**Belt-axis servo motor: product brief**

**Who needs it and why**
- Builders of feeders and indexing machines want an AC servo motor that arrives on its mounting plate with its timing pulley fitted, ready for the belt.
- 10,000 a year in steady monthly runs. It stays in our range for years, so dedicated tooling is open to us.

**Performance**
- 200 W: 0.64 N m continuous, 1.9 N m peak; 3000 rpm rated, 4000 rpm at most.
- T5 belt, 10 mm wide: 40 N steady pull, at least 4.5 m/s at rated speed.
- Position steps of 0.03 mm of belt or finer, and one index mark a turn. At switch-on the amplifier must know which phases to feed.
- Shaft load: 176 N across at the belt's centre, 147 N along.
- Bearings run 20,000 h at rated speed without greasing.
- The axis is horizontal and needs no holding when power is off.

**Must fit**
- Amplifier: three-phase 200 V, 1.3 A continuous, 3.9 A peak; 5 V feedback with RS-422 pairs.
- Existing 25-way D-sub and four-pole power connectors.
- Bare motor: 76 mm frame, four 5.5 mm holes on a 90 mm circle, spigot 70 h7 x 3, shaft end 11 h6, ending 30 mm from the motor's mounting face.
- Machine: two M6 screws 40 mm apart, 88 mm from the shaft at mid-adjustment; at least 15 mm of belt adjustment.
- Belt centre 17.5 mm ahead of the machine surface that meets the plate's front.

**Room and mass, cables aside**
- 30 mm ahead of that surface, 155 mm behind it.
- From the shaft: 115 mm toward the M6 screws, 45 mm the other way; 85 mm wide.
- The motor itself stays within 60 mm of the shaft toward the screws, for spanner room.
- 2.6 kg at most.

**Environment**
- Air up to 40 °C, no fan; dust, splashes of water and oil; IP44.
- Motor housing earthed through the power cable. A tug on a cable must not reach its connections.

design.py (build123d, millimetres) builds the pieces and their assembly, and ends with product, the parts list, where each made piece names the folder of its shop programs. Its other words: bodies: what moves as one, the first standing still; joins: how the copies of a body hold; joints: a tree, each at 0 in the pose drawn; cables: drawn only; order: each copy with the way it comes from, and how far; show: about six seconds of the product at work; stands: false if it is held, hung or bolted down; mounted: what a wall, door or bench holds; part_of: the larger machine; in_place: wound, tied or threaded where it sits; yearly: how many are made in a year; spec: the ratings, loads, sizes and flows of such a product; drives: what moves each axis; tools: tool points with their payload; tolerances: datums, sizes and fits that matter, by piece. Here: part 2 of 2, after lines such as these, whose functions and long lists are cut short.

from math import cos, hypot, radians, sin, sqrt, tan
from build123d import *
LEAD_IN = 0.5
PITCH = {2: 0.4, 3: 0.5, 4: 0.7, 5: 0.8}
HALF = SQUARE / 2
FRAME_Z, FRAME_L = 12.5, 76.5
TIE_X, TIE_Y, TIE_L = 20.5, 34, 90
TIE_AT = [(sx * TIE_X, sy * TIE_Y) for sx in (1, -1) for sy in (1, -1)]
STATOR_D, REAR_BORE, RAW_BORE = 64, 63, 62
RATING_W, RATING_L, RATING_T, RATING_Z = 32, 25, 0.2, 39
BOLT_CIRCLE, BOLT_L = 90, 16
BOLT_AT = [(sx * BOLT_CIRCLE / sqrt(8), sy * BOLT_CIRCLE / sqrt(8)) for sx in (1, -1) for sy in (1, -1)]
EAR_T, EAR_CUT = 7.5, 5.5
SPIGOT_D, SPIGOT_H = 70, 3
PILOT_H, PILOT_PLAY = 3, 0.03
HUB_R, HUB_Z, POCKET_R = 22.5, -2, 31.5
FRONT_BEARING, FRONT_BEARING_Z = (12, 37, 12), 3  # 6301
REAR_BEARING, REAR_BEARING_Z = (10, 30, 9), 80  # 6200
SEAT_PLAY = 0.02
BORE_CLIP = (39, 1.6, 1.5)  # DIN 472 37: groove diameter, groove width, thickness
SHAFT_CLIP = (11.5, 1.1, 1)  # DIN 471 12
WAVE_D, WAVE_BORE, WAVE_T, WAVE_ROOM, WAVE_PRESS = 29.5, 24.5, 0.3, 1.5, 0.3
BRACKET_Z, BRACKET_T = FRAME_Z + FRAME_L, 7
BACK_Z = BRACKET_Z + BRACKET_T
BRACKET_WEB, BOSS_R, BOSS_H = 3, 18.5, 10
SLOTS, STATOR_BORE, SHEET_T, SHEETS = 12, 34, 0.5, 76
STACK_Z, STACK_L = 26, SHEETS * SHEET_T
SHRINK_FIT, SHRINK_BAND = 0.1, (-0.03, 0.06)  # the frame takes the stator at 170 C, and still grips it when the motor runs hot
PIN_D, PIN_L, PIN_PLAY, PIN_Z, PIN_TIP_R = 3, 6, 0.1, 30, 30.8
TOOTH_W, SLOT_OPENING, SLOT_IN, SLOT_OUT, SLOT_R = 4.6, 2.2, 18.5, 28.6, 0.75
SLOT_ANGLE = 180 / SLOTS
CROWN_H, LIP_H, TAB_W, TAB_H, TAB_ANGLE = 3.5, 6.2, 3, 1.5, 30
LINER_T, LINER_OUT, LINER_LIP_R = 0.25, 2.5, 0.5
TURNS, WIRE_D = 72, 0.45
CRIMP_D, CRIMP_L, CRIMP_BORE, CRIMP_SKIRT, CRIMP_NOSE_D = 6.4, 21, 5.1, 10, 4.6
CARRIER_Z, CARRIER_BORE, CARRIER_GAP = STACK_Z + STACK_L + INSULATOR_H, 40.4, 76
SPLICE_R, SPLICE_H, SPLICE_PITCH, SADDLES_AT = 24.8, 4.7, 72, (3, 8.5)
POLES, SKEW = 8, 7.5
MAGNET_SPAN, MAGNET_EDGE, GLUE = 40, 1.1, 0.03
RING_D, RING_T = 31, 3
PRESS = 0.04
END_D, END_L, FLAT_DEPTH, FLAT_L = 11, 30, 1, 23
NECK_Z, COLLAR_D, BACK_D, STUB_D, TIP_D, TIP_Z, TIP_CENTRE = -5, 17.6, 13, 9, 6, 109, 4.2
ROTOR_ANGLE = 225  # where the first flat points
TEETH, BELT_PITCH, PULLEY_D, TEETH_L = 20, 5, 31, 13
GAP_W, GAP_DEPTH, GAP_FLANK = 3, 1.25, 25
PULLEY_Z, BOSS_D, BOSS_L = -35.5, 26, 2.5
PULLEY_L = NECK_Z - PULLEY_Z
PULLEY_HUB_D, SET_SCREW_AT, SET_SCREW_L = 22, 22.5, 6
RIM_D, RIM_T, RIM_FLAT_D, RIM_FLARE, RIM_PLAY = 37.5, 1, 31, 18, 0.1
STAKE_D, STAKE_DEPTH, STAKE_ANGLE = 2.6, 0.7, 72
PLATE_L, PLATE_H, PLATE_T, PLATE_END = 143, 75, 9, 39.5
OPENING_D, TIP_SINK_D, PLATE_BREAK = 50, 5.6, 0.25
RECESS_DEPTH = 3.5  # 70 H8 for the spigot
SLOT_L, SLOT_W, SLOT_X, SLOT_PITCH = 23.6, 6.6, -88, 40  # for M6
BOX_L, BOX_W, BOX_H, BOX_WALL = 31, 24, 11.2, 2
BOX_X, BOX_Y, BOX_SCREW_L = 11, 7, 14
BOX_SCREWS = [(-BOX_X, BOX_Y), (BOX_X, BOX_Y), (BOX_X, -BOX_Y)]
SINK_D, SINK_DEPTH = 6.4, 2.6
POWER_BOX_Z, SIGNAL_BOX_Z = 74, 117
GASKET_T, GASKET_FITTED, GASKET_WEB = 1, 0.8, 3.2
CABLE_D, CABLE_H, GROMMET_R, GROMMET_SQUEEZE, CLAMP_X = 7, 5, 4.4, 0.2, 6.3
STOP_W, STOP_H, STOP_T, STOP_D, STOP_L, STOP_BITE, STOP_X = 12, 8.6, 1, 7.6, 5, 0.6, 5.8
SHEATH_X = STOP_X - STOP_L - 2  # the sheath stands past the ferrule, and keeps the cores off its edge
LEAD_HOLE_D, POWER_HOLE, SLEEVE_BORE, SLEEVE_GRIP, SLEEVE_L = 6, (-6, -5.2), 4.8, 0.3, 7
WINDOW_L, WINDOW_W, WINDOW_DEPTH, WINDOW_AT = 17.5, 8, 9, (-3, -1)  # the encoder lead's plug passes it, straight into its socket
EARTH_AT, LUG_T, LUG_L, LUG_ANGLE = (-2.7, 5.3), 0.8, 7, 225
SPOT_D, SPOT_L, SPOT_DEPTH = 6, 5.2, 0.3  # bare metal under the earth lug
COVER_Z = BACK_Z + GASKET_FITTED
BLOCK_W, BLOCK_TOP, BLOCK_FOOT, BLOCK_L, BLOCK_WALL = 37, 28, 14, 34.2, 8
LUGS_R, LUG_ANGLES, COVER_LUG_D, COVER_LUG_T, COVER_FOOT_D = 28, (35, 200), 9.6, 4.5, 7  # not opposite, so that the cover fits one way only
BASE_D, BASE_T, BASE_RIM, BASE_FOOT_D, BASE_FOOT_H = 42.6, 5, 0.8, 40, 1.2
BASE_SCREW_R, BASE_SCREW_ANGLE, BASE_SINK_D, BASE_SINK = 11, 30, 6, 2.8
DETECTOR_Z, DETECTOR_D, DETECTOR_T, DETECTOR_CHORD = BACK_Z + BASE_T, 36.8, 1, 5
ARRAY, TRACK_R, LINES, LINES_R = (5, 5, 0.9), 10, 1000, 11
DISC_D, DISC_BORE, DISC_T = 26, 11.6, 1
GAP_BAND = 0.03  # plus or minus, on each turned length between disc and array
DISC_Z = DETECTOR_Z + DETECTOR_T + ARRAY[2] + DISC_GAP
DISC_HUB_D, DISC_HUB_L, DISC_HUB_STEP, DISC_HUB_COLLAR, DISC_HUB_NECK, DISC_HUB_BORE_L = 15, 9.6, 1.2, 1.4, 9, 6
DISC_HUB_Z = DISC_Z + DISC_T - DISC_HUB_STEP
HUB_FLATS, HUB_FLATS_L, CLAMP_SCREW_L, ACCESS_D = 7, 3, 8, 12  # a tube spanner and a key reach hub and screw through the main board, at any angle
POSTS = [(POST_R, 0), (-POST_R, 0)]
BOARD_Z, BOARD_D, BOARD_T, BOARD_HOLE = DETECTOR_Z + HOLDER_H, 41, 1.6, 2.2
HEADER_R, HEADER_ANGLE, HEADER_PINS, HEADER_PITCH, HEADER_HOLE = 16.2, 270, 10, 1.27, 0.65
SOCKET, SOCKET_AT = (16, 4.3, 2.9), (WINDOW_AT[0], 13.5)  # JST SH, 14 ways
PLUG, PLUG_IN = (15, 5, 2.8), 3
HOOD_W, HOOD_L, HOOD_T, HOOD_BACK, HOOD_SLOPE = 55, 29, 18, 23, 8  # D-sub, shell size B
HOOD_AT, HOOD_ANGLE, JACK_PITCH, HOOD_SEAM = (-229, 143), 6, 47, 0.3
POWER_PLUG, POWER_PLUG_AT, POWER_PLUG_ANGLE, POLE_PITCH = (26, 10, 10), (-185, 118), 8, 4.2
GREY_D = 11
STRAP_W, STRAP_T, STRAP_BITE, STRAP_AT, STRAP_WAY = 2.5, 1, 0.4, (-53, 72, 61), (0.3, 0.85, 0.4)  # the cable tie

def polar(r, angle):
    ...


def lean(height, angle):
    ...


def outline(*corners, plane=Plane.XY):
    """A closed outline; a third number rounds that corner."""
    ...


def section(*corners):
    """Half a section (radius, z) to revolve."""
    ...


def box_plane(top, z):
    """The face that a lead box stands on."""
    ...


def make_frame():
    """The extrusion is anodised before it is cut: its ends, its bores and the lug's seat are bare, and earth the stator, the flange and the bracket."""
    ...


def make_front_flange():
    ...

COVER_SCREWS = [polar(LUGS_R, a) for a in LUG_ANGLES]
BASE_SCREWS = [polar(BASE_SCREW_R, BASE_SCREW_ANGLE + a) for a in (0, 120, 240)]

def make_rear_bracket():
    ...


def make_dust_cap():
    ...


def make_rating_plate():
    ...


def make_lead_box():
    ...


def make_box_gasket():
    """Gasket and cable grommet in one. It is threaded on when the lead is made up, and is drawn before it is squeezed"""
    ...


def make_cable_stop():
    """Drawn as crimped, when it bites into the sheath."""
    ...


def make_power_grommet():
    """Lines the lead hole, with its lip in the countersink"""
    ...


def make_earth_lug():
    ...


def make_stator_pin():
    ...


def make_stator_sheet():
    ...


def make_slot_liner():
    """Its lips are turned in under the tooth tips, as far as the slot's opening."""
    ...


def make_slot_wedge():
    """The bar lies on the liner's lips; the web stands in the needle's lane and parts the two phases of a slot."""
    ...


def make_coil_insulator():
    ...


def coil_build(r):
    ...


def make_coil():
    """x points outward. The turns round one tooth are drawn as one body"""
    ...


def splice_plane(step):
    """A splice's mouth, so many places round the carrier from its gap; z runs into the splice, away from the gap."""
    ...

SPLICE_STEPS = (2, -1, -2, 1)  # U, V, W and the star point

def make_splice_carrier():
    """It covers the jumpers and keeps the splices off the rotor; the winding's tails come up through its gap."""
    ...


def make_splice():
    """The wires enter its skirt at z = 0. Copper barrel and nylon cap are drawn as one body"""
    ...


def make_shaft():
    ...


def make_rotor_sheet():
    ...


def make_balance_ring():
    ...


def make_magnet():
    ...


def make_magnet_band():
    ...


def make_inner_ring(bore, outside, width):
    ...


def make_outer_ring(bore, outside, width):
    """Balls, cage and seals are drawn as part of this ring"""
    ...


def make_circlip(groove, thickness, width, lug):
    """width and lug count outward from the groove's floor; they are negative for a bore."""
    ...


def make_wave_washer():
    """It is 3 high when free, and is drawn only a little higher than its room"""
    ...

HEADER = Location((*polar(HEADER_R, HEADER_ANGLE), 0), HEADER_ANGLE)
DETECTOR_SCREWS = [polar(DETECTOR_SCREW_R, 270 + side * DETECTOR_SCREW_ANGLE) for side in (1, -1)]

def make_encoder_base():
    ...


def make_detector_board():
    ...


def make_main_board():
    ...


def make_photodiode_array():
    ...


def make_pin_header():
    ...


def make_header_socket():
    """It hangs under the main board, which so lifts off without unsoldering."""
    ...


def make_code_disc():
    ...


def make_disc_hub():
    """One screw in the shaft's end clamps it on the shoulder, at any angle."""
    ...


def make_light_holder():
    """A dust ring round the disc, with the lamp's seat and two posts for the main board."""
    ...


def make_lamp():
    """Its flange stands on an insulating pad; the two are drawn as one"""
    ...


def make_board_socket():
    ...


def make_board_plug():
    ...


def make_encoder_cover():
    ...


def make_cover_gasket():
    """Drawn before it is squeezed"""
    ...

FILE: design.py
# ---------------------------------------------------------------- pulley and plate

def pulley_profile():
    r, mouth = PULLEY_D / 2, GAP_W / 2
    floor = mouth - lean(GAP_DEPTH, GAP_FLANK)
    gap = outline((r + 1, -mouth - lean(1, GAP_FLANK)), (r + 1, mouth + lean(1, GAP_FLANK)), (r - GAP_DEPTH, floor, 0.4), (r - GAP_DEPTH, -floor, 0.4))
    with BuildSketch() as sketch:
        Circle(r)
        with PolarLocations(0, TEETH):
            add(gap, mode=Mode.SUBTRACT)
        fillet([v for v in sketch.vertices() if hypot(v.X, v.Y) > r - 0.01 and abs(v.Y) > 0.01], 0.5)
    return sketch.sketch


def pulley_blank():
    """The pulley before its flanges are staked on."""
    bore, boss, hub, back = END_D / 2, BOSS_D / 2, PULLEY_HUB_D / 2, BOSS_L + TEETH_L
    with BuildPart() as blank:
        extrude(pulley_profile(), PULLEY_L)
        revolve(section((bore + LEAD_IN, 0), (boss - 0.3, 0), (boss, 0.3), (boss, BOSS_L), (PULLEY_D, BOSS_L), (PULLEY_D, back), (boss, back), (boss, back + BOSS_L - 0.3),
                        (boss - 0.3, back + BOSS_L), (hub, back + BOSS_L), (hub, PULLEY_L - LEAD_IN), (hub - LEAD_IN, PULLEY_L), (bore + 0.2, PULLEY_L),
                        (bore, PULLEY_L - 0.2), (bore, LEAD_IN)), Axis.Z, mode=Mode.INTERSECT)
        for way in ((1, 0, 0), (0, 1, 0)):
            with Locations(Plane((0, 0, SET_SCREW_AT), z_dir=way)):
                Cylinder(4 / 2, PULLEY_D, align=(Align.CENTER, Align.CENTER, Align.MIN), mode=Mode.SUBTRACT)
    return blank.part


def make_pulley():
    with BuildPart() as pulley:
        add(pulley_blank())
        # Four stakes on each side push the boss's edge over the flange
        for face, way in ((0, 1), (2 * BOSS_L + TEETH_L, -1)):
            with BuildSketch(Plane.XY.offset(face + way * STAKE_DEPTH)) as stakes:
                with PolarLocations(BOSS_D / 2, 4, STAKE_ANGLE):
                    Circle(STAKE_D / 2)
            extrude(amount=way * (BOSS_L - RIM_T - STAKE_DEPTH))
            extrude(stakes.sketch, -way * STAKE_DEPTH, mode=Mode.SUBTRACT)
    return pulley.part


def rim_faces(reach=RIM_D / 2):
    """The belt's side and the outer side of a pulley flange, from the bore outward."""
    bore, knee, bend = (BOSS_D + RIM_PLAY) / 2, RIM_FLAT_D / 2, 3
    edge = (reach, lean(reach - knee, RIM_FLARE))
    return [(bore, 0), (knee, 0, bend + RIM_T), edge], [(bore, RIM_T), (knee - lean(RIM_T, RIM_FLARE / 2), RIM_T, bend), (reach, edge[1] + RIM_T / cos(radians(RIM_FLARE)))]


def make_pulley_flange():
    inner, outer = rim_faces()
    with BuildPart() as flange:
        revolve(section(*inner, *reversed(outer)), Axis.Z)
    return flange.part


SLOTS_AT = [(SLOT_X, side * SLOT_PITCH / 2) for side in (1, -1)]


def make_mounting_plate():
    recess = (SPIGOT_D + SEAT_PLAY) / 2
    with BuildPart() as plate:
        with BuildSketch():
            with Locations((PLATE_END, 0)):
                Rectangle(PLATE_L, PLATE_H, align=(Align.MAX, Align.CENTER))
            Circle(OPENING_D / 2, mode=Mode.SUBTRACT)
            with Locations(*SLOTS_AT):
                SlotOverall(SLOT_L, SLOT_W, mode=Mode.SUBTRACT)
        extrude(amount=PLATE_T)
        chamfer([edge for face in plate.faces().filter_by(Axis.Z) for edge in face.outer_wire().edges()], PLATE_BREAK)
        revolve(section((0, 0), (recess + LEAD_IN, 0), (recess, LEAD_IN), (recess, RECESS_DEPTH), (0, RECESS_DEPTH)), Axis.Z, mode=Mode.SUBTRACT)
        with Locations(*[(x, y, PLATE_T) for x, y in BOLT_AT]):
            CounterSinkHole(5 / 2, TIP_SINK_D / 2, counter_sink_angle=90)
    return plate.part


# ---------------------------------------------------------------- screws and plugs

PAN_HEAD = {2: (4, 1.6), 3: (5.6, 2.4), 4: (7, 2.6)}
CAP_HEAD = {3: (5.5, 2.5), 5: (8.5, 4)}
TIE_WASHER, EARTH_WASHER, EARTH_L = (7.6, 1), (6, 0.5), 6


def shank(d, length):
    return [(0, -length), (d * 0.38, -length), (d / 2, d * 0.12 - length), (d / 2, 0)]


def make_pan_screw(d, length, washer=(0, 0)):
    """With a captive washer, if its diameter and thickness are given; the length counts from under the head."""
    head, high = PAN_HEAD[d]
    top = washer[1] + high
    under = [(washer[0] / 2, 0), (washer[0] / 2, washer[1] - 0.2), (head / 2 - 0.3, washer[1])] if washer[1] else []
    with BuildPart() as screw:
        revolve(section(*shank(d, length - washer[1]), *under, (head / 2, washer[1]), (head / 2, top, high * 0.6), (0, top)), Axis.Z)
        with Locations((0, 0, top)):
            with PolarLocations(0, 2, angular_range=180):
                Box(head * 0.5, d * 0.2, high, mode=Mode.SUBTRACT)
    return screw.part


def make_cap_screw(d, length):
    head, key = CAP_HEAD[d]
    with BuildPart() as screw:
        revolve(section(*shank(d, length), (head / 2, 0), (head / 2, d * 0.9), (head / 2 - d * 0.08, d), (0, d)), Axis.Z)
        with BuildSketch(Plane.XY.offset(d)):
            RegularPolygon(key / 2, 6, major_radius=False)
        extrude(amount=-d * 0.55, mode=Mode.SUBTRACT)
    return screw.part


def make_set_screw():
    with BuildPart() as screw:
        revolve(section(*shank(4, SET_SCREW_L), (0, 0)), Axis.Z)
        with BuildSketch():
            RegularPolygon(1, 6, major_radius=False)
        extrude(amount=-2.3, mode=Mode.SUBTRACT)
    return screw.part


def make_hood(male):
    """A D-sub plug in its two-part hood; it mates at y = 0 and takes its cable from -y."""
    half, back = HOOD_W / 2, HOOD_BACK / 2
    plan = outline((-half, 0), (-half, HOOD_SLOPE - HOOD_L, 1), (-back, -HOOD_L, 1), (back, -HOOD_L, 1), (half, HOOD_SLOPE - HOOD_L, 1), (half, 0))
    with BuildPart() as hood:
        extrude(plan, HOOD_T / 2, both=True)
        chamfer(hood.edges().group_by(Axis.Z)[0] + hood.edges().group_by(Axis.Z)[-1], 0.6)
        with BuildSketch():  # the seam between its halves
            add(plan)
            offset(amount=-HOOD_SEAM, mode=Mode.SUBTRACT)
        extrude(amount=HOOD_SEAM / 2, both=True, mode=Mode.SUBTRACT)
        with Locations((0, 11 - HOOD_L, HOOD_T / 2)):  # screws that close the hood
            with GridLocations(HOOD_BACK + 2, 0, 2, 1):
                Hole(2.6, 4)
                with Locations((0, 0, -4)):
                    Cylinder(2.2, 1.6, align=(Align.CENTER, Align.CENTER, Align.MIN))
        with Locations((0, -HOOD_L, 0)):  # pockets for the jack screws, and their slotted heads
            with GridLocations(JACK_PITCH - 1, 0, 2, 1):
                Box(12, 2 * (HOOD_SLOPE + 6), 8, mode=Mode.SUBTRACT)
            with GridLocations(JACK_PITCH, 0, 2, 1):
                with Locations((0, HOOD_SLOPE + 5, 0)):
                    Cylinder(2.2, 3, rotation=(90, 0, 0))
                with Locations((0, HOOD_SLOPE + 3.5, 0)):
                    Box(0.7, 1.6, 4.4, mode=Mode.SUBTRACT)
            Cylinder(GREY_D / 2 + 1, 6, rotation=(90, 0, 0), mode=Mode.SUBTRACT)
        if male:  # a bush takes up the thinner cable
            with BuildSketch(Plane.XZ.offset(HOOD_L - 3)):
                Circle(GREY_D / 2)
                Circle(CABLE_D / 2, mode=Mode.SUBTRACT)
            extrude(amount=2.5)
        with BuildSketch(Plane.XZ) as shell:
            Trapezoid(39, 8.4 + PRESS * male, 80)
            fillet(shell.vertices(), 2)
        if male:
            extrude(amount=-6)
        else:
            extrude(amount=6, mode=Mode.SUBTRACT)
    return hood.part


def make_hood_lock():
    with BuildPart() as lock:
        extrude(outline((0, -20), (2.5, -20), (2.5, 14), (0, 14), (0, 12), (1.7, 12), (1.7, -18), (0, -18)), HOOD_T / 2 - 2, both=True)
    return lock.part


def make_power_plug():
    length, wide, high = POWER_PLUG
    with BuildPart() as plug:
        Box(length - 10, wide, high, align=(Align.MIN, Align.CENTER, Align.MIN))
        with Locations(Plane.YZ * Pos(0, high / 2)):
            with GridLocations(POLE_PITCH, POLE_PITCH, 2, 2):
                Box(3.7, 3.7, 10, align=(Align.CENTER, Align.CENTER, Align.MAX))
        with Locations((3, -wide / 2, high / 2)):  # latch
            Box(3, 1.5, 4, align=(Align.CENTER, Align.MAX, Align.CENTER))
            with Locations((-2, -1.5, 0)):
                Box(16, 1.2, 4, align=(Align.CENTER, Align.MAX, Align.CENTER))
        with Locations((length - 10, 0, 0)):
            Box(1.5, wide + 2, high + 1, align=(Align.MAX, Align.CENTER, Align.MIN))
    return plug.part


def make_cable_tie():
    """Drawn tight round the two black cables, it bites into their sheaths."""
    with BuildPart() as tie:
        with BuildSketch():
            SlotCenterToCenter(CABLE_D, CABLE_D + 2 * (STRAP_T - STRAP_BITE))
            SlotCenterToCenter(CABLE_D, CABLE_D - 2 * STRAP_BITE, mode=Mode.SUBTRACT)
        extrude(amount=STRAP_W / 2, both=True)
        with Locations((-CABLE_D, 0, 0)):  # lock
            Box(3, 4, STRAP_W + 2 * STRAP_T, align=(Align.MAX, Align.CENTER, Align.CENTER))
    return tie.part


# ---------------------------------------------------------------- assembly

MOTOR = Plane((0, 0, HALF), x_dir=(0, 0, -1), z_dir=(0, 1, 0)).location
POWER_BOX = MOTOR * box_plane(HALF, POWER_BOX_Z).location
SIGNAL_BOX = MOTOR * box_plane(BLOCK_TOP, SIGNAL_BOX_Z).location
BOXES = (POWER_BOX, SIGNAL_BOX)
LUG = POWER_BOX * Location((*EARTH_AT, -SPOT_DEPTH), LUG_ANGLE)
HOODS = Location((*HOOD_AT, HOOD_T / 2), HOOD_ANGLE)
PLUG_ON_FLOOR = Location((*POWER_PLUG_AT, 0), POWER_PLUG_ANGLE)
STRAP = Plane(STRAP_AT, x_dir=(STRAP_WAY[1], -STRAP_WAY[0], 0), z_dir=STRAP_WAY).location
OVER = Rot(X=180)
STACK_END = STACK_Z + STACK_L
MIDDLE_Z = STACK_Z + STACK_L / 2
TOOTH_ANGLES = [k * 360 / SLOTS for k in range(SLOTS)]
SPLICES = [Pos(Z=CARRIER_Z) * splice_plane(step).location for step in SPLICE_STEPS]
PLUG_AT = Vector(SOCKET_AT[0], SOCKET_AT[1] + SOCKET[1] / 2 - PLUG_IN, BOARD_Z + BOARD_T + SOCKET[2] / 2)


def at(z, angle=0, xy=(0, 0)):
    """A place on the motor's axis, or beside it."""
    return MOTOR * Location((*xy, z), angle)


def on_rotor(z, angle=0):
    return at(z, ROTOR_ANGLE + angle)


if __name__ == "__main__":
    stator_sheet, rotor_sheet, liner, wedge = make_stator_sheet(), make_rotor_sheet(), make_slot_liner(), make_slot_wedge()
    insulator, coil, magnet, balance_ring = make_coil_insulator(), make_coil(), make_magnet(), make_balance_ring()
    lead_box, box_gasket, pulley_flange, hood_lock = make_lead_box(), make_box_gasket(), make_pulley_flange(), make_hood_lock()
    tie_screw, motor_screw, set_screw = make_pan_screw(4, TIE_L, TIE_WASHER), make_cap_screw(5, BOLT_L), make_set_screw()
    box_screw, base_screw, cover_screw = make_pan_screw(3, BOX_SCREW_L), make_pan_screw(3, 6), make_pan_screw(3, 10)
    board_screw, detector_screw, splice, cable_stop = make_pan_screw(2, 20), make_pan_screw(2, 4), make_splice(), make_cable_stop()
    assembly = Compound(children=[
        at(FRAME_Z) * make_frame(),  # Frame-1
        at(0) * make_front_flange(),  # Front flange-1
        at(BRACKET_Z) * make_rear_bracket(),  # Rear bracket-1
        *[at(BACK_Z, xy=xy) * tie_screw for xy in TIE_AT],  # Tie screw
        at(HUB_Z) * make_dust_cap(),  # Dust cap-1
        MOTOR * box_plane(HALF, RATING_Z).location * make_rating_plate(),  # Rating plate-1
        *[at(STACK_Z + k * SHEET_T) * stator_sheet for k in range(SHEETS)],  # Stator sheet
        MOTOR * box_plane(PIN_TIP_R, PIN_Z).location * make_stator_pin(),  # Stator pin-1
        *[at(STACK_Z - LINER_OUT, a + SLOT_ANGLE) * liner for a in TOOTH_ANGLES],  # Slot liner
        *[at(MIDDLE_Z, a + SLOT_ANGLE) * Location((SLOT_IN + LINER_T, 0, 0), (0, 90, 0)) * wedge for a in TOOTH_ANGLES],  # Slot wedge
        at(STACK_Z) * OVER * insulator,  # Coil insulator-1
        at(STACK_END) * insulator,  # Coil insulator-2
        *[at(MIDDLE_Z, a) * coil for a in TOOTH_ANGLES],  # Coil
        at(CARRIER_Z) * make_splice_carrier(),  # Splice carrier-1
        MOTOR * SPLICES[3] * splice,  # Star splice-1
        *[MOTOR * place * splice for place in SPLICES[:3]],  # Core crimp
        on_rotor(0) * make_shaft(),  # Shaft-1
        *[on_rotor(STACK_Z + k * SHEET_T, SKEW * (k >= SHEETS / 2)) * rotor_sheet for k in range(SHEETS)],  # Rotor sheet
        *[on_rotor(z) * balance_ring for z in (STACK_Z - RING_T, STACK_END)],  # Balance ring
        *[on_rotor(STACK_Z + GLUE + row * STACK_L / 2, row * SKEW + k * 360 / POLES) * magnet for row in (0, 1) for k in range(POLES)],  # Magnet
        on_rotor(STACK_Z) * make_magnet_band(),  # Magnet band-1
        at(FRONT_BEARING_Z) * make_inner_ring(*FRONT_BEARING),  # Front bearing inner-1
        at(FRONT_BEARING_Z) * make_outer_ring(*FRONT_BEARING),  # Front bearing outer-1
        at(REAR_BEARING_Z) * make_inner_ring(*REAR_BEARING),  # Rear bearing inner-1
        at(REAR_BEARING_Z) * make_outer_ring(*REAR_BEARING),  # Rear bearing outer-1
        at(FRONT_BEARING_Z - BORE_CLIP[2]) * make_circlip(BORE_CLIP[0], BORE_CLIP[2], -3.6, -4.6),  # Bore circlip-1
        at(FRONT_BEARING_Z - SHAFT_CLIP[2]) * make_circlip(SHAFT_CLIP[0], SHAFT_CLIP[2], 1.8, 3),  # Shaft circlip-1
        at(REAR_BEARING_Z + REAR_BEARING[2] - WAVE_PRESS / 2) * make_wave_washer(),  # Wave washer-1
        *[box * box_gasket for box in BOXES],  # Box gasket
        *[box * Pos(Z=GASKET_FITTED) * lead_box for box in BOXES],  # Lead box
        *[box * Pos(x, y, GASKET_FITTED + BOX_H - SINK_DEPTH) * box_screw for box in BOXES for x, y in BOX_SCREWS],  # Box screw
        *[box * Location((STOP_X, 0, CABLE_H), (0, -90, 0)) * cable_stop for box in BOXES],  # Cable stop
        POWER_BOX * Pos(*POWER_HOLE) * make_power_grommet(),  # Power grommet-1
        LUG * make_earth_lug(),  # Earth lug-1
        LUG * Pos(Z=LUG_T) * make_pan_screw(3, EARTH_L, EARTH_WASHER),  # Earth screw-1
        at(BACK_Z) * make_cover_gasket(),  # Cover gasket-1
        at(BACK_Z) * make_encoder_base(),  # Encoder base-1
        *[at(DETECTOR_Z - BASE_SINK, xy=xy) * base_screw for xy in BASE_SCREWS],  # Base screw
        at(DETECTOR_Z) * make_detector_board(),  # Detector board-1
        *[at(DETECTOR_Z + DETECTOR_T, xy=xy) * detector_screw for xy in DETECTOR_SCREWS],  # Detector screw
        at(DETECTOR_Z + DETECTOR_T, xy=(0, -TRACK_R)) * make_photodiode_array(),  # Photodiode array-1
        at(DETECTOR_Z + DETECTOR_T) * HEADER * make_pin_header(),  # Pin header-1
        at(DISC_HUB_Z) * make_disc_hub(),  # Disc hub-1
        at(DISC_Z) * make_code_disc(),  # Code disc-1
        at(DISC_HUB_Z + DISC_HUB_L) * make_cap_screw(3, CLAMP_SCREW_L),  # Clamp screw-1
        at(DETECTOR_Z) * make_light_holder(),  # Light holder-1
        at(BOARD_Z, xy=(0, -TRACK_R)) * OVER * make_lamp(),  # Lamp-1
        at(BOARD_Z) * make_main_board(),  # Main board-1
        at(BOARD_Z) * HEADER * make_header_socket(),  # Header socket-1
        *[at(BOARD_Z + BOARD_T, xy=xy) * board_screw for xy in POSTS],  # Board screw
        at(BOARD_Z + BOARD_T, xy=SOCKET_AT) * make_board_socket(),  # Board socket-1
        MOTOR * Pos(PLUG_AT) * make_board_plug(),  # Board plug-1
        at(COVER_Z) * make_encoder_cover(),  # Encoder cover-1
        *[at(COVER_Z + COVER_LUG_T, xy=xy) * cover_screw for xy in COVER_SCREWS],  # Cover screw
        Location((0, 0, HALF), (90, 0, 0)) * make_mounting_plate(),  # Mounting plate-1
        *[at(EAR_T, xy=xy) * motor_screw for xy in BOLT_AT],  # Motor screw
        on_rotor(PULLEY_Z) * make_pulley(),  # Pulley-1
        on_rotor(PULLEY_Z + BOSS_L) * OVER * pulley_flange,  # Pulley flange-1
        on_rotor(PULLEY_Z + BOSS_L + TEETH_L) * pulley_flange,  # Pulley flange-2
        *[on_rotor(PULLEY_Z + SET_SCREW_AT, a) * Location((END_D / 2 - FLAT_DEPTH + SET_SCREW_L, 0, 0), (0, 90, 0)) * set_screw for a in (0, 90)],  # Set screw
        HOODS * make_hood(True),  # Encoder plug-1
        HOODS * Rot(Z=180) * make_hood(False),  # Extension plug-1
        HOODS * Pos(X=HOOD_W / 2) * hood_lock,  # Plug lock-1
        HOODS * Rot(Y=180) * Pos(X=HOOD_W / 2) * hood_lock,  # Plug lock-2
        PLUG_ON_FLOOR * make_power_plug(),  # Power plug-1
        STRAP * make_cable_tie(),  # Cable tie-1
    ])


def copies(piece, count, first=1):
    return [f"{piece}-{k}" for k in range(first, first + count)]


def made(folder, material, finish, **more):
    return {"folder": folder, "material": material, "finish": finish, **more}


def bought(name, material, finish, **more):
    return {"bought": name, "material": material, "finish": finish, **more}


def lead(d, finish, place, *points):
    """A cable through points of that place; each is (x, y, z), then its direction."""
    turn = Location((0, 0, 0), place.orientation)
    return {"d": d, "finish": finish, "through": [["stator", list((place * Pos(*p[:3])).position), list((turn * Pos(*p[3:])).position.normalized())] for p in points]}


def on_stator(r, angle, z, around=0, along=0, out=0):
    """A point of the winding's wiring and its direction: round the axis, along it and outward."""
    (x, y), (cx, cy) = polar(r, angle), polar(1, angle)
    return x, y, z, out * cx - around * cy, out * cy + around * cx, along


def in_box(z, x, y, height, *way):
    """A point under the lead box at z, and its direction, in motor coordinates."""
    return x, height, z - y, way[0], way[2], -way[1]


def leaving(place, x, y=0, z=0, way=(1, 0, 0)):
    return (*(place * Pos(x, y, z)).position, *(Location((0, 0, 0), place.orientation) * Pos(*way)).position)


def coil_end(r):
    return STACK_END + CROWN_H + coil_build(r)


def into(splice, x, y):
    """A wire's way through a splice's skirt."""
    return [leaving(splice, x, y, z, way=(0, 0, 1)) for z in (0, CRIMP_SKIRT)]


def over(step, r, z):
    """A wire's way over the splice in that place."""
    way = 1 if step > 0 else -1
    return [on_stator(r, 90 + step * SPLICE_PITCH + way * a, z, around=way) for a in (-22, 8)]


# The phases U, V and W take every third coil, each on a lane of its own under the carrier
LANES, LANE_Z, TAIL_D, CORE_WIRE_D, PAIR_D = (21.5, 23, 24.5), CARRIER_Z - 1.2, 1, 1.6, 1
FIRST_TOOTH, COIL_PITCH, ENDS_APART = 120, 360 / SLOTS, 4
SPLICE_Z = CARRIER_Z + SPLICE_H
OVER_Z = SPLICE_Z + CRIMP_D / 2 + 1.2
CORE_COLOURS = ("#c8344a plastic", "#ddd0bd plastic", "#4a8fc0 plastic", "#4c9a3a plastic")
IN_SHEATH = ((-0.9, -0.9), (0.9, -0.9), (0.9, 0.9), (-0.9, 0.9))  # U, V, W and earth: across the box, and up
IN_HOLE = [Vector(POWER_HOLE) + polar(1.1, a) for a in (300, 60, 180)]
CORE_WAYS = ([on_stator(25.5, 120, OVER_Z - 1.5, around=1, along=0.3), *over(1, 25.5, OVER_Z)], [on_stator(24.5, 82, SPLICE_Z, around=-1)], [on_stator(24, 92, OVER_Z - 1.5, around=-1, along=0.3), *over(-1, 25.5, OVER_Z)])
TAIL_WAYS = ([on_stator(20.5, 117, SPLICE_Z - 1, around=0.3, along=1), *over(1, 23, OVER_Z)],
             [on_stator(LANES[1], 130, LANE_Z, around=-1), on_stator(22.5, 112, LANE_Z, around=-1), on_stator(22.5, 70, SPLICE_Z - 1.5, around=-1, along=0.2)],
             [on_stator(LANES[2], 160, LANE_Z, around=-1), on_stator(24.2, 128, LANE_Z, around=-1), on_stator(22, 96, SPLICE_Z + 0.5, around=-1, along=0.4), *over(-1, 23, OVER_Z)])
STAR_WAYS = ([on_stator(LANES[0], 52, LANE_Z, around=1), on_stator(21.2, 90, LANE_Z + 1.5, around=1, along=0.2), on_stator(22.5, 120, SPLICE_Z - 1.5, around=1, along=0.2, out=0.3)],
             [on_stator(23.2, 80, LANE_Z, around=1, out=0.1), on_stator(24.5, 115, SPLICE_Z - 2.5, around=1, along=0.3, out=0.1)],
             [on_stator(26.3, 108, LANE_Z + 1, around=1, along=0.3, out=0.2)])
WIRING = []

for phase, r in enumerate(LANES):
    teeth = [FIRST_TOOTH + (phase + 3 * k) * COIL_PITCH for k in range(SLOTS // 3)]
    for a, b in zip(teeth, teeth[1:]):
        WIRING.append(lead(WIRE_D, "copper", MOTOR, on_stator(r, a + ENDS_APART, coil_end(r), along=1), on_stator(r, a + 14, LANE_Z, around=1), on_stator(r, (a + b) / 2, LANE_Z, around=1),
                           on_stator(r, b - 14, LANE_Z, around=1), on_stator(r, b - ENDS_APART, coil_end(r), along=-1)))
    WIRING.append(lead(TAIL_D, "white plastic", MOTOR, on_stator(r, teeth[-1] + ENDS_APART, coil_end(r), around=1, along=0.8), *STAR_WAYS[phase], *into(SPLICES[3], *polar(1, (300, 180, 60)[phase]))))
    WIRING.append(lead(TAIL_D, CORE_COLOURS[phase], MOTOR, on_stator(r, teeth[0] - ENDS_APART, coil_end(r), around=-0.8 if phase else -0.3, along=0.7), *TAIL_WAYS[phase], *into(SPLICES[phase], -1, 0)))
    # Each core runs unbroken through the frame; it is long enough to be crimped to its tail outside the frame's open end
    (across, up), (x, y, _) = IN_SHEATH[phase], IN_HOLE[phase]
    WIRING.append(lead(CORE_WIRE_D, CORE_COLOURS[phase], MOTOR, in_box(POWER_BOX_Z, SHEATH_X, across, HALF + CABLE_H + up, -1, -0.4, 0), in_box(POWER_BOX_Z, x, y, HALF - 1, 0, 0, -1),
                       in_box(POWER_BOX_Z, x, y, HALF - SLEEVE_L + 1, 0, 0, -1), *CORE_WAYS[phase], *into(SPLICES[phase], 0.7, 0)))
# The earth core loops round the box, so that it is the last to come taut
WIRING.append(lead(CORE_WIRE_D, CORE_COLOURS[3], POWER_BOX, (SHEATH_X, IN_SHEATH[3][0], CABLE_H + IN_SHEATH[3][1], -1, -0.6, 0.3), (-7.5, -7.3, 8.3, -1, -0.5, -0.1), (-11.8, -5.5, 4.2, 0, 0.75, -0.65),
                   leaving(POWER_BOX.inverse() * LUG, LUG_L, z=1.4, way=(-1, 0, -0.15))))
# Seven pairs go from the board's plug through the cover's window; they bow out in the box, so that the lead can be held aside for plugging.
# Each pair is drawn as one line and the cable's shield is left out
for k in range(7):
    across, up = polar(2, 30 + k * 60) if k < 6 else (0, 0)
    pin = PLUG_AT.X + (-4, -6, -2, 2, 6, 4, 0)[k]
    WIRING.append(lead(PAIR_D, "grey plastic", MOTOR, (pin, PLUG_AT.Y + PLUG[1], PLUG_AT.Z, 0, 1, 0), in_box(SIGNAL_BOX_Z, -7.5 - up, WINDOW_AT[1] + across, BLOCK_TOP + 1.5, 0, 0, 1),
                       in_box(SIGNAL_BOX_Z, SHEATH_X, across, BLOCK_TOP + CABLE_H + up, 1, 0, 0)))


def laid(*points):
    """Points that lack a direction take it from their neighbours."""
    spots = [Vector(p[:3]) for p in points]
    ways = [(b - a).normalized() for a, b in zip(spots, spots[1:])]
    ways = [ways[0], *(a + b for a, b in zip(ways, ways[1:])), ways[-1]]
    return [p if len(p) == 6 else (*p, *way) for p, way in zip(points, ways)]


ROOM, LOW = Location(), CABLE_D / 2
SHEATH_END = (-207, 180, 14, 0.7, -0.7, 0.15)
MOTOR_CABLE = laid(leaving(POWER_BOX, SHEATH_X, z=CABLE_H), leaving(POWER_BOX, BOX_L / 2, z=CABLE_H), (-48, 51, LOW - 1, -0.25, -1, 0), (-59, 30, 26), (-63, 45, 47), leaving(STRAP, -CABLE_D / 2, way=(0, 0, 1)),
                   (-48, 100, 71), (-49, 125, 52), (-60, 140, 18), (-85, 168, LOW), (-125, 205, LOW), (-165, 222, LOW), (-198, 222, 5), (-215, 202, 9), SHEATH_END)
ENCODER_CABLE = laid(leaving(SIGNAL_BOX, SHEATH_X, z=CABLE_H), leaving(SIGNAL_BOX, BOX_L / 2, z=CABLE_H), (-31, 137, LOW - 1, 0.1, 1, 0), (-26, 162, 27), (-29, 145, 49),
                     (-38, 112, 59), leaving(STRAP, CABLE_D / 2, way=(0, 0, -1)), (-57, 42, 42), (-76, 30, 20), (-97, 50, 6), (-114, 82, LOW), (-145, 99, LOW), (-180, 94, LOW), (-210, 93, 6), leaving(HOODS, 0, 3 - HOOD_L, way=(0, 1, 0)))
GREY_CABLE = laid(leaving(HOODS, 0, HOOD_L - 3, way=(0, 1, 0)), (-226, 212, 7), (-185, 236, 5.5), (-132, 214, 5.5), (-97, 160, 12), (-100, 110, 14), (-125, 74, 5.5), (-153, 53, 5.5), (-192, 40, 5.5),
                  (-232, 58, 5.5), (-257, 92, 5.5), (-272, 135, 7), (-271, 180, 10), (-252, 222, 16), (-205, 257, 17), (-160, 240, 17), (-122, 185, 20), (-112, 130, 24), (-127, 88, 19),
                  (-163, 54, 17), (-204, 40, 17), (-243, 61, 17), (-263, 95, 18), (-269, 135, 21), (-240, 175, 24), (-192, 183, 24), (-143, 172, 26), (-104, 135, 34),
                  (-99, 95, 32), (-121, 59, 23), (-156, 30, 15), (-206, 12, 6), (-250, 2, 5.5), (-279, -4, 5.5))
CORE_ARCS = [((-188, 153, 21), (-167, 135, 19), (-158, 124, 10)), ((-188, 149, 24), (-169, 133, 22), (-160, 122, 12)),
             ((-192, 155, 16), (-177, 139, 16), (-162, 129, 9)), ((-188, 147, 30), (-163, 131, 28), (-153, 122, 12))]
POLES_AT = [(POLE_PITCH / 2 * sy, POWER_PLUG[2] / 2 + POLE_PITCH / 2 * sz) for sy, sz in ((1, -1), (1, 1), (-1, 1), (-1, -1))]

# Supply: the amplifier, its breaker, its contactor and the stop button stand in the machine's cabinet; the stop button opens that contactor,
# and the amplifier's overload guard protects the winding.
#   Motor rail: 3 x 200 V from the amplifier, 1.3 A rated, 3.9 A peak; power plug (9 A), motor cable 4 x 0.5 mm2, cores U, V, W through the crimps
#   to the coils and the star splice; the earth core goes to the lug, on bare metal of the frame. The frame's bare ends earth flange and bracket,
#   and bare feet and screws the cover and both boxes.
#   Encoder rail: 5 V, 0.25 A from the amplifier; grey cable (its far end lies free), D-sub plugs, encoder cable of 7 pairs, board plug, main board.
#   The array compares each signal with its complement, with hysteresis, gates Z to one count, and through pin 2 holds the lamp's light steady (30 mA at most).
#   There is no brake and no fan.
CABLES = [
    *WIRING,
    lead(CABLE_D, "black rubber", ROOM, *MOTOR_CABLE),
    lead(CABLE_D, "black rubber", ROOM, *ENCODER_CABLE),
    lead(GREY_D, "#66665e rubber", ROOM, *GREY_CABLE),
    *[lead(CORE_WIRE_D, colour, ROOM, *laid(SHEATH_END, *arc, leaving(PLUG_ON_FLOOR, POWER_PLUG[0] - 10, *pole, way=(-1, 0, 0)))) for colour, arc, pole in zip(CORE_COLOURS, CORE_ARCS, POLES_AT)],
]

FRONT, REAR, LEFT = [0, -1, 0], [0, 1, 0], [-1, 0, 0]


def put(*names, way=REAR, travel=30):
    return {"put": list(names), "from": list(way), "travel": travel}


def one_by_one(names, way=REAR, travel=30):
    return [put(name, way=way, travel=travel) for name in names]


STATOR_SHEETS, ROTOR_SHEETS, COILS, MAGNETS = copies("Stator sheet", SHEETS), copies("Rotor sheet", SHEETS), copies("Coil", SLOTS), copies("Magnet", 2 * POLES)
LINERS, WEDGES = copies("Slot liner", SLOTS), copies("Slot wedge", SLOTS)
CAST, YELLOW_ZINC, HOOD_GREY = "#8f8d8a aluminium", "#c9a83c zinc steel", "#6f7d72 plastic"
DSUB_PLUG = "D-sub plug, 25 ways, 5 A, with hood and side locks"
SPLICE = "insulated closed-end crimp splice CE1, 0.5 to 1.75 mm2, 300 V, 150 C"
PITCH_R = TEETH * BELT_PITCH / radians(360)
BELT_Z = PULLEY_Z + BOSS_L + TEETH_L / 2

product = {
    "name": "AC servo motor, 200 W, with mounting plate and timing pulley",
    "yearly": 10000,
    "pieces": {
        "Frame": made("frame", "aluminium 6063-T6", "#b9b69c aluminium"),
        "Front flange": made("front_flange", "aluminium A380", CAST),
        "Rear bracket": made("rear_bracket", "aluminium A380", CAST),
        "Encoder cover": made("encoder_cover", "aluminium A380", CAST),
        "Lead box": made("lead_box", "aluminium A380", CAST),
        "Dust cap": made("dust_cap", "TPE", "black plastic"),
        "Rating plate": made("rating_plate", "aluminium 1050-H14", "aluminium"),
        "Box gasket": made("box_gasket", "rubber NBR", "black rubber"),
        "Cover gasket": made("cover_gasket", "rubber NBR", "black rubber"),
        "Stator sheet": made("stator_sheet", "electrical steel M400-50A", "steel"),
        "Rotor sheet": made("rotor_sheet", "electrical steel M400-50A", "steel"),
        "Slot liner": made("slot_liner", "PET", "white plastic"),
        "Slot wedge": made("slot_wedge", "PBT-GF30 V0", "black plastic"),
        "Coil insulator": made("coil_insulator", "PBT-GF30 V0", "black plastic"),
        "Splice carrier": made("splice_carrier", "PBT-GF30 V0", "black plastic"),
        "Shaft": made("shaft", "steel C45", "steel"),
        "Balance ring": made("balance_ring", "brass C360", "brass"),
        "Encoder base": made("encoder_base", "aluminium 6061-T6", "aluminium"),
        "Disc hub": made("disc_hub", "brass C360", "brass"),
        "Light holder": made("light_holder", "PBT-GF30 V0", "black plastic"),
        "Detector board": made("detector_board", "FR4", "green"),
        "Main board": made("main_board", "FR4", "green"),
        "Mounting plate": made("mounting_plate", "aluminium 6061-T6", "aluminium"),
        "Pulley": made("pulley", "aluminium 6061-T6", "aluminium", set=True),
        "Pulley flange": made("pulley_flange", "steel DC01", "zinc steel"),
        "Coil": bought(f"enamelled copper wire {WIRE_D}, class F, {TURNS} turns, 1.3 A", "copper", "copper", grams=11),  # bought as wire and wound in place
        "Star splice": bought(SPLICE, "copper", "white plastic", grams=0.6),
        "Core crimp": bought(SPLICE, "copper", "white plastic", grams=0.6),
        "Cable stop": bought(f"flanged crimp ferrule for cable of {CABLE_D}, flange {STOP_W} x {STOP_H}", "brass", "tin", grams=1),
        "Stator pin": bought(f"spring pin ISO 8752 {PIN_D} x {PIN_L}", "spring steel", "blackened steel", grams=0.2),
        "Magnet": bought("rare-earth arc magnet N40SH, 9.8 x 19 x 3", "steel", "nickel", grams=3.3),
        "Magnet band": bought("aramid roving in epoxy, wound band", "fabric", "#c8a94e plastic", grams=1.6),
        # Both bearings are ordered sealed and greased for life (2RZ), with clearance C3, which their tight seats on the shaft take up
        "Front bearing inner": {"bought": "BEARING 6301"},
        "Front bearing outer": {"bought": "BEARING 6301"},
        "Rear bearing inner": {"bought": "BEARING 6200"},
        "Rear bearing outer": {"bought": "BEARING 6200"},
        "Bore circlip": bought("circlip DIN 472 37 x 1.5", "spring steel", "blackened steel", flexible=True),
        "Shaft circlip": bought("circlip DIN 471 12 x 1", "spring steel", "blackened steel", flexible=True),
        "Wave washer": bought("wave spring washer 24.5 x 29.5 x 0.3 for bearing 6200, free height 3, 60 N at 1.5", "spring steel", "blackened steel", flexible=True),
        "Tie screw": bought("pan head screw M4 x 90 with captive spring washer, JIS B 1188", "steel", YELLOW_ZINC,
                            threads=[{"male": True, "d": 4, "pitch": PITCH[4], "from": [0, 0, 20 - TIE_L], "to": [0, 0, TIE_WASHER[1] - TIE_L]}]),
        "Motor screw": {"bought": f"ISO4762 M5x{BOLT_L}", "finish": "zinc steel"},
        "Set screw": {"bought": f"ISO4026 M4x{SET_SCREW_L}"},
        "Box screw": {"bought": f"ISO7045 M3x{BOX_SCREW_L}", "finish": YELLOW_ZINC},
        "Earth screw": bought(f"pan head screw M3 x {EARTH_L} with captive toothed washer, JIS B 1188", "steel", YELLOW_ZINC,
                              threads=[{"male": True, "d": 3, "pitch": PITCH[3], "from": [0, 0, 0], "to": [0, 0, EARTH_WASHER[1] - EARTH_L]}]),
        "Base screw": {"bought": "ISO7045 M3x6"},
        "Cover screw": {"bought": "ISO7045 M3x10", "finish": YELLOW_ZINC},
        "Detector screw": {"bought": "ISO7045 M2x4"},
        "Board screw": {"bought": "ISO7045 M2x20"},
        "Clamp screw": {"bought": f"ISO4762 M3x{CLAMP_SCREW_L}"},
        "Power grommet": bought(f"sleeve grommet {LEAD_HOLE_D} x {SLEEVE_BORE} x {SLEEVE_L}", "silicone", "black rubber", grams=0.1),
        "Earth lug": bought("ring terminal M3, 0.75 mm2", "copper", "tin", grams=0.4),
        "Code disc": bought(f"chrome-on-glass code disc {DISC_D} x {DISC_BORE} x {DISC_T} for iC-PT2610, {LINES} lines at radius {LINES_R}, index and {POLES}-pole commutation tracks", "glass", "clear", grams=1.1),
        "Lamp": bought("collimated point-source infrared LED, 850 nm, TO-46 with lens, beam 4 wide within 1.5 degrees, 50 mA", "steel", "nickel", grams=0.3),
        "Photodiode array": bought(f"phased photodiode array iC-PT2610 with reticle for {LINES} lines at radius {LINES_R}, six differential channels, 5 V, optoQFN32", "glass", "dark grey plastic", grams=0.1),
        "Pin header": bought(f"stacking pin header 1 x {HEADER_PINS}, pitch 1.27", "brass", "gold", grams=0.3),  # ten separate pins in a plastic strip are drawn as one body
        "Header socket": bought(f"socket strip 1 x {HEADER_PINS}, pitch 1.27, 1 A", "PBT", "black plastic", grams=0.3),
        "Board socket": bought("socket JST SM14B-SRSS-TB, 14 ways, 1 A", "PA6", "white plastic", grams=0.3),
        "Board plug": bought("keyed plug JST SHR-14V-S, 14 ways, 1 A", "PBT", "white plastic", grams=0.2),
        "Encoder plug": bought(DSUB_PLUG, "ABS", HOOD_GREY, grams=32),
        "Extension plug": bought("D-sub socket plug, 25 ways, with hood, 5 A", "ABS", HOOD_GREY, grams=32),
        "Plug lock": bought(DSUB_PLUG, "stainless steel 304", "stainless steel", grams=3),
        "Cable tie": bought("cable tie 100 x 2.5", "PA6", "black plastic", grams=0.3, flexible=True),
        "Power plug": bought("keyed power plug, 4 poles, pitch 4.2, 600 V 9 A", "PA6", "#dccfb0 plastic", grams=4),
    },
    "bodies": {
        "stator": ["Frame-1"],
        "rotor": ["Shaft-1", *ROTOR_SHEETS, *MAGNETS, "Magnet band-1", *copies("Balance ring", 2), "Front bearing inner-1", "Rear bearing inner-1", "Shaft circlip-1",
                  "Disc hub-1", "Code disc-1", "Clamp screw-1", "Pulley-1", *copies("Pulley flange", 2), *copies("Set screw", 2)],
    },
    # Screws that have no washer, the pulley's set screws among them, are set with thread lock; it is not listed as a join
    "joins": [
        # The stator's sheets are bonded by their varnish, shrunk into the frame and pinned
        *[[a, b, "glue"] for a, b in zip(STATOR_SHEETS, STATOR_SHEETS[1:])],
        *[[sheet, "Frame-1", "press"] for sheet in STATOR_SHEETS], ["Stator pin-1", "Frame-1", "press"],
        ["Coil insulator-1", STATOR_SHEETS[0], "glue"], ["Coil insulator-2", STATOR_SHEETS[-1], "glue"],
        *[[liner, STATOR_SHEETS[SHEETS // 2], "glue"] for liner in LINERS],
        *[[wedge, liner, "glue"] for wedge, liner in zip(WEDGES, LINERS)],
        *[[coil, "Coil insulator-2", "glue"] for coil in COILS],
        ["Splice carrier-1", "Coil insulator-2", "glue"],
        # The splices are bedded in epoxy
        *[[splice, "Splice carrier-1", "glue"] for splice in ["Star splice-1", *copies("Core crimp", 3)]],
        *[[piece, "Shaft-1", "press"] for piece in ROTOR_SHEETS + copies("Balance ring", 2) + ["Front bearing inner-1", "Rear bearing inner-1"]],
        *[[magnet, f"Balance ring-{k // POLES + 1}", "glue"] for k, magnet in enumerate(MAGNETS)],
        *[["Magnet band-1", magnet, "glue"] for magnet in MAGNETS],
        ["Power grommet-1", "Frame-1", "press"],
        ["Dust cap-1", "Front flange-1", "snap"], ["Rating plate-1", "Frame-1", "glue"],
        ["Photodiode array-1", "Detector board-1", "solder"], ["Pin header-1", "Detector board-1", "solder"],
        ["Header socket-1", "Main board-1", "solder"], ["Lamp-1", "Main board-1", "solder"], ["Board socket-1", "Main board-1", "solder"],
        ["Code disc-1", "Disc hub-1", "glue"],
        ["Pulley-1", "Pulley flange-1", "stake"], ["Pulley-1", "Pulley flange-2", "stake"],
        ["Pin header-1", "Header socket-1", "press"], ["Board plug-1", "Board socket-1", "press"], ["Encoder plug-1", "Extension plug-1", "press"],
    ],
    "joints": [{"name": "shaft", "type": "hinge", "on": "stator", "moves": "rotor", "at": [0, 0, HALF], "axis": REAR}],
    # 3000 rpm rated, 4000 at most. All twelve coils drive all sixteen magnets; one of each is named
    "drives": [{"joint": "shaft", "by": ["Coil-1", "Magnet-1"], "rated": 0.64, "peak": 1.9, "speed": 4000 * 6, "brake": False}],
    "tools": [{"on": "Pulley-1", "at": [PITCH_R, BELT_Z, HALF], "payload_kg": 4}],
    "cables": CABLES,
    # Spigot 70 h7, shaft end 11 h6, the stator's shrink fit, and the lengths that set the disc's gap
    "tolerances": {
        "Front flange": {"datums": [[SPIGOT_D / 2, 0, FRAME_Z], [(SPIGOT_D - PILOT_PLAY) / 2, 0, -SPIGOT_H / 2], [*BOLT_AT[0], EAR_T / 2]],
                         "features": [{"at": [(SPIGOT_D - PILOT_PLAY) / 2, 0, -SPIGOT_H / 2], "size": [0, PILOT_PLAY]},
                                      {"at": [(FRONT_BEARING[1] + BORE_CLIP[0]) / 4, 0, FRONT_BEARING_Z - BORE_CLIP[1]], "place": GAP_BAND}]},
        "Frame": {"datums": [[SPIGOT_D / 2, 0, 0], [STATOR_D / 2, 0, MIDDLE_Z - FRAME_Z], [*TIE_AT[0], FRAME_L / 2]],
                  "features": [{"at": [STATOR_D / 2, 0, MIDDLE_Z - FRAME_Z], "size": "JS7"}, {"at": [SPIGOT_D / 2, 0, FRAME_L], "place": GAP_BAND}]},
        "Stator sheet": {"features": [{"at": [(STATOR_D + SHRINK_FIT) / 2, 0, SHEET_T / 2], "size": list(SHRINK_BAND)}]},
        "Rear bracket": {"features": [{"at": [BOSS_R, 0, BRACKET_T], "place": GAP_BAND}]},
        "Shaft": {"features": [{"at": [-END_D / 2, 0, -END_L / 2], "size": [-0.001, 0.01]},
                               {"at": [COLLAR_D / 2 - LEAD_IN, 0, FRONT_BEARING_Z + FRONT_BEARING[2]], "place": GAP_BAND}]},
        "Encoder base": {"features": [{"at": [BASE_SCREW_R, 0, BASE_T], "place": GAP_BAND}]},
        "Disc hub": {"features": [{"at": [(DISC_BORE + DISC_HUB_D) / 4, 0, DISC_HUB_STEP], "place": GAP_BAND}]},
    },
    "order": [
        put("Frame-1"), put("Stator pin-1", way=LEFT, travel=12),
        {"group": "wound stator", "steps": [
            *one_by_one(STATOR_SHEETS, travel=5),
            put(*LINERS, travel=50),
            put("Coil insulator-1", way=FRONT, travel=10), put("Coil insulator-2", travel=10),
            {"put": COILS, "in_place": "wound"},
            # The jumpers cross the slots' rear ends, so the wedges go in from the front
            put(*WEDGES, way=FRONT, travel=50),
            put("Splice carrier-1", travel=10), put("Star splice-1", travel=10)]},
        put("@wound stator", way=FRONT, travel=75),
        # The motor lead comes with its gasket and its stop on; its cores go through the frame and are crimped while the rear end is open
        *one_by_one(["Power grommet-1", "Earth lug-1", "Earth screw-1", "Box gasket-1", "Cable stop-1"], LEFT, 15), put(*copies("Core crimp", 3), travel=20),
        put("Lead box-1", way=LEFT, travel=15), put(*copies("Box screw", 3), way=LEFT, travel=20),
        {"group": "rotor and flange", "steps": [
            put("Shaft-1"),
            # The rotor sheets are stacked on a mandrel and pressed over the knurl as one pack; here they go on singly
            *one_by_one(["Balance ring-1", *ROTOR_SHEETS], travel=95),
            put(*MAGNETS[POLES:], travel=25), *[put(magnet, way=Plane(on_rotor(0, k * 360 / POLES)).x_dir, travel=10) for k, magnet in enumerate(MAGNETS[:POLES])],
            put("Balance ring-2", travel=55),
            {"put": ["Magnet band-1"], "in_place": "wound"},
            put("Rear bearing inner-1", "Rear bearing outer-1", travel=40),
            {"group": "flange", "steps": [put("Front flange-1"), put("Front bearing inner-1", "Front bearing outer-1", way=FRONT, travel=20), put("Bore circlip-1", way=FRONT, travel=10)]},
            put("@flange", way=FRONT, travel=50),
            put("Shaft circlip-1", way=FRONT, travel=40), put("Dust cap-1", way=FRONT, travel=40)]},
        put("@rotor and flange", way=FRONT, travel=110),
        put("Wave washer-1"), put("Rear bracket-1", travel=40), put(*copies("Tie screw", 4), travel=95),
        put("Rating plate-1", way=LEFT, travel=15),
        put("Cover gasket-1"), put("Encoder base-1"), put(*copies("Base screw", 3)),
        {"group": "detector", "steps": one_by_one(["Detector board-1", "Photodiode array-1", "Pin header-1"], travel=10)},
        put("@detector"), put(*copies("Detector screw", 2)),
        {"group": "disc", "steps": [put("Disc hub-1"), put("Code disc-1", way=FRONT, travel=5)]},
        put("@disc"), put("Clamp screw-1", travel=20),
        # Under a jig's lamp, with the shaft turning, the detector board is now shifted to its best signals and screwed tight; trimming is no step of the order
        put("Light holder-1"),
        {"group": "board", "steps": [put("Main board-1"), put("Board socket-1", travel=5), put("Header socket-1", "Lamp-1", way=FRONT, travel=10)]},
        put("@board"), put(*copies("Board screw", 2)),
        # Direct current draws the rotor to a phase and a jig holds it there; through the main board the hub is turned to its commutation edge and clamped.
        # Setting is no step of the order
        put("Encoder cover-1", travel=35), put(*copies("Cover screw", 2), travel=40),
        # The encoder lead comes finished and tested, with both plugs, its gasket and its stop
        put("Board plug-1", way=LEFT, travel=20),
        *one_by_one(["Box gasket-2", "Cable stop-2", "Lead box-2"], LEFT, 15), put(*copies("Box screw", 3, 4), way=LEFT, travel=20),
        put("Mounting plate-1", way=FRONT, travel=35), put(*copies("Motor screw", 4), travel=100),
        {"group": "pulley", "steps": [put("Pulley-1"), put("Pulley flange-1", way=FRONT, travel=10), put("Pulley flange-2", travel=20)]},
        put("@pulley", way=FRONT),
        *[put(screw, way=Plane(on_rotor(0, a)).x_dir, travel=15) for screw, a in zip(copies("Set screw", 2), (0, 90))],
        put("Power plug-1", way=[0, 0, 1]), put("Encoder plug-1", *copies("Plug lock", 2), way=[0, 0, 1]), put("Extension plug-1", way=Plane(HOODS).y_dir, travel=20),
        {"put": ["Cable tie-1"], "in_place": "tied"},
    ],
    "show": [{"move": {"shaft": 360}, "seconds": 1.5}, {"move": {"shaft": 900}, "seconds": 1.5}, {"move": {"shaft": 0}, "seconds": 3}],
    "stands": False,
    "mounted": ["Mounting plate-1"],
    "part_of": "belt-driven machine axis",
    "spec": {
        "grams": 2350,  # an estimate: about 2 kg of motor, with plate and pulley, without the grey cable
        "volts": 200, "watts": 200, "ip": 44,
        "loads": [{"on": "Pulley-1", "newtons": 176, "way": [1, 0, 0], "at": [0, BELT_Z, HALF]}, {"on": "Pulley-1", "newtons": 147, "way": REAR, "at": [0, BELT_Z, HALF]},
                  {"joint": "shaft", "newton_metres": 1.9}],
        "mates": [["Front flange-1", f"PCD {BOLT_CIRCLE}"]],
    },
}
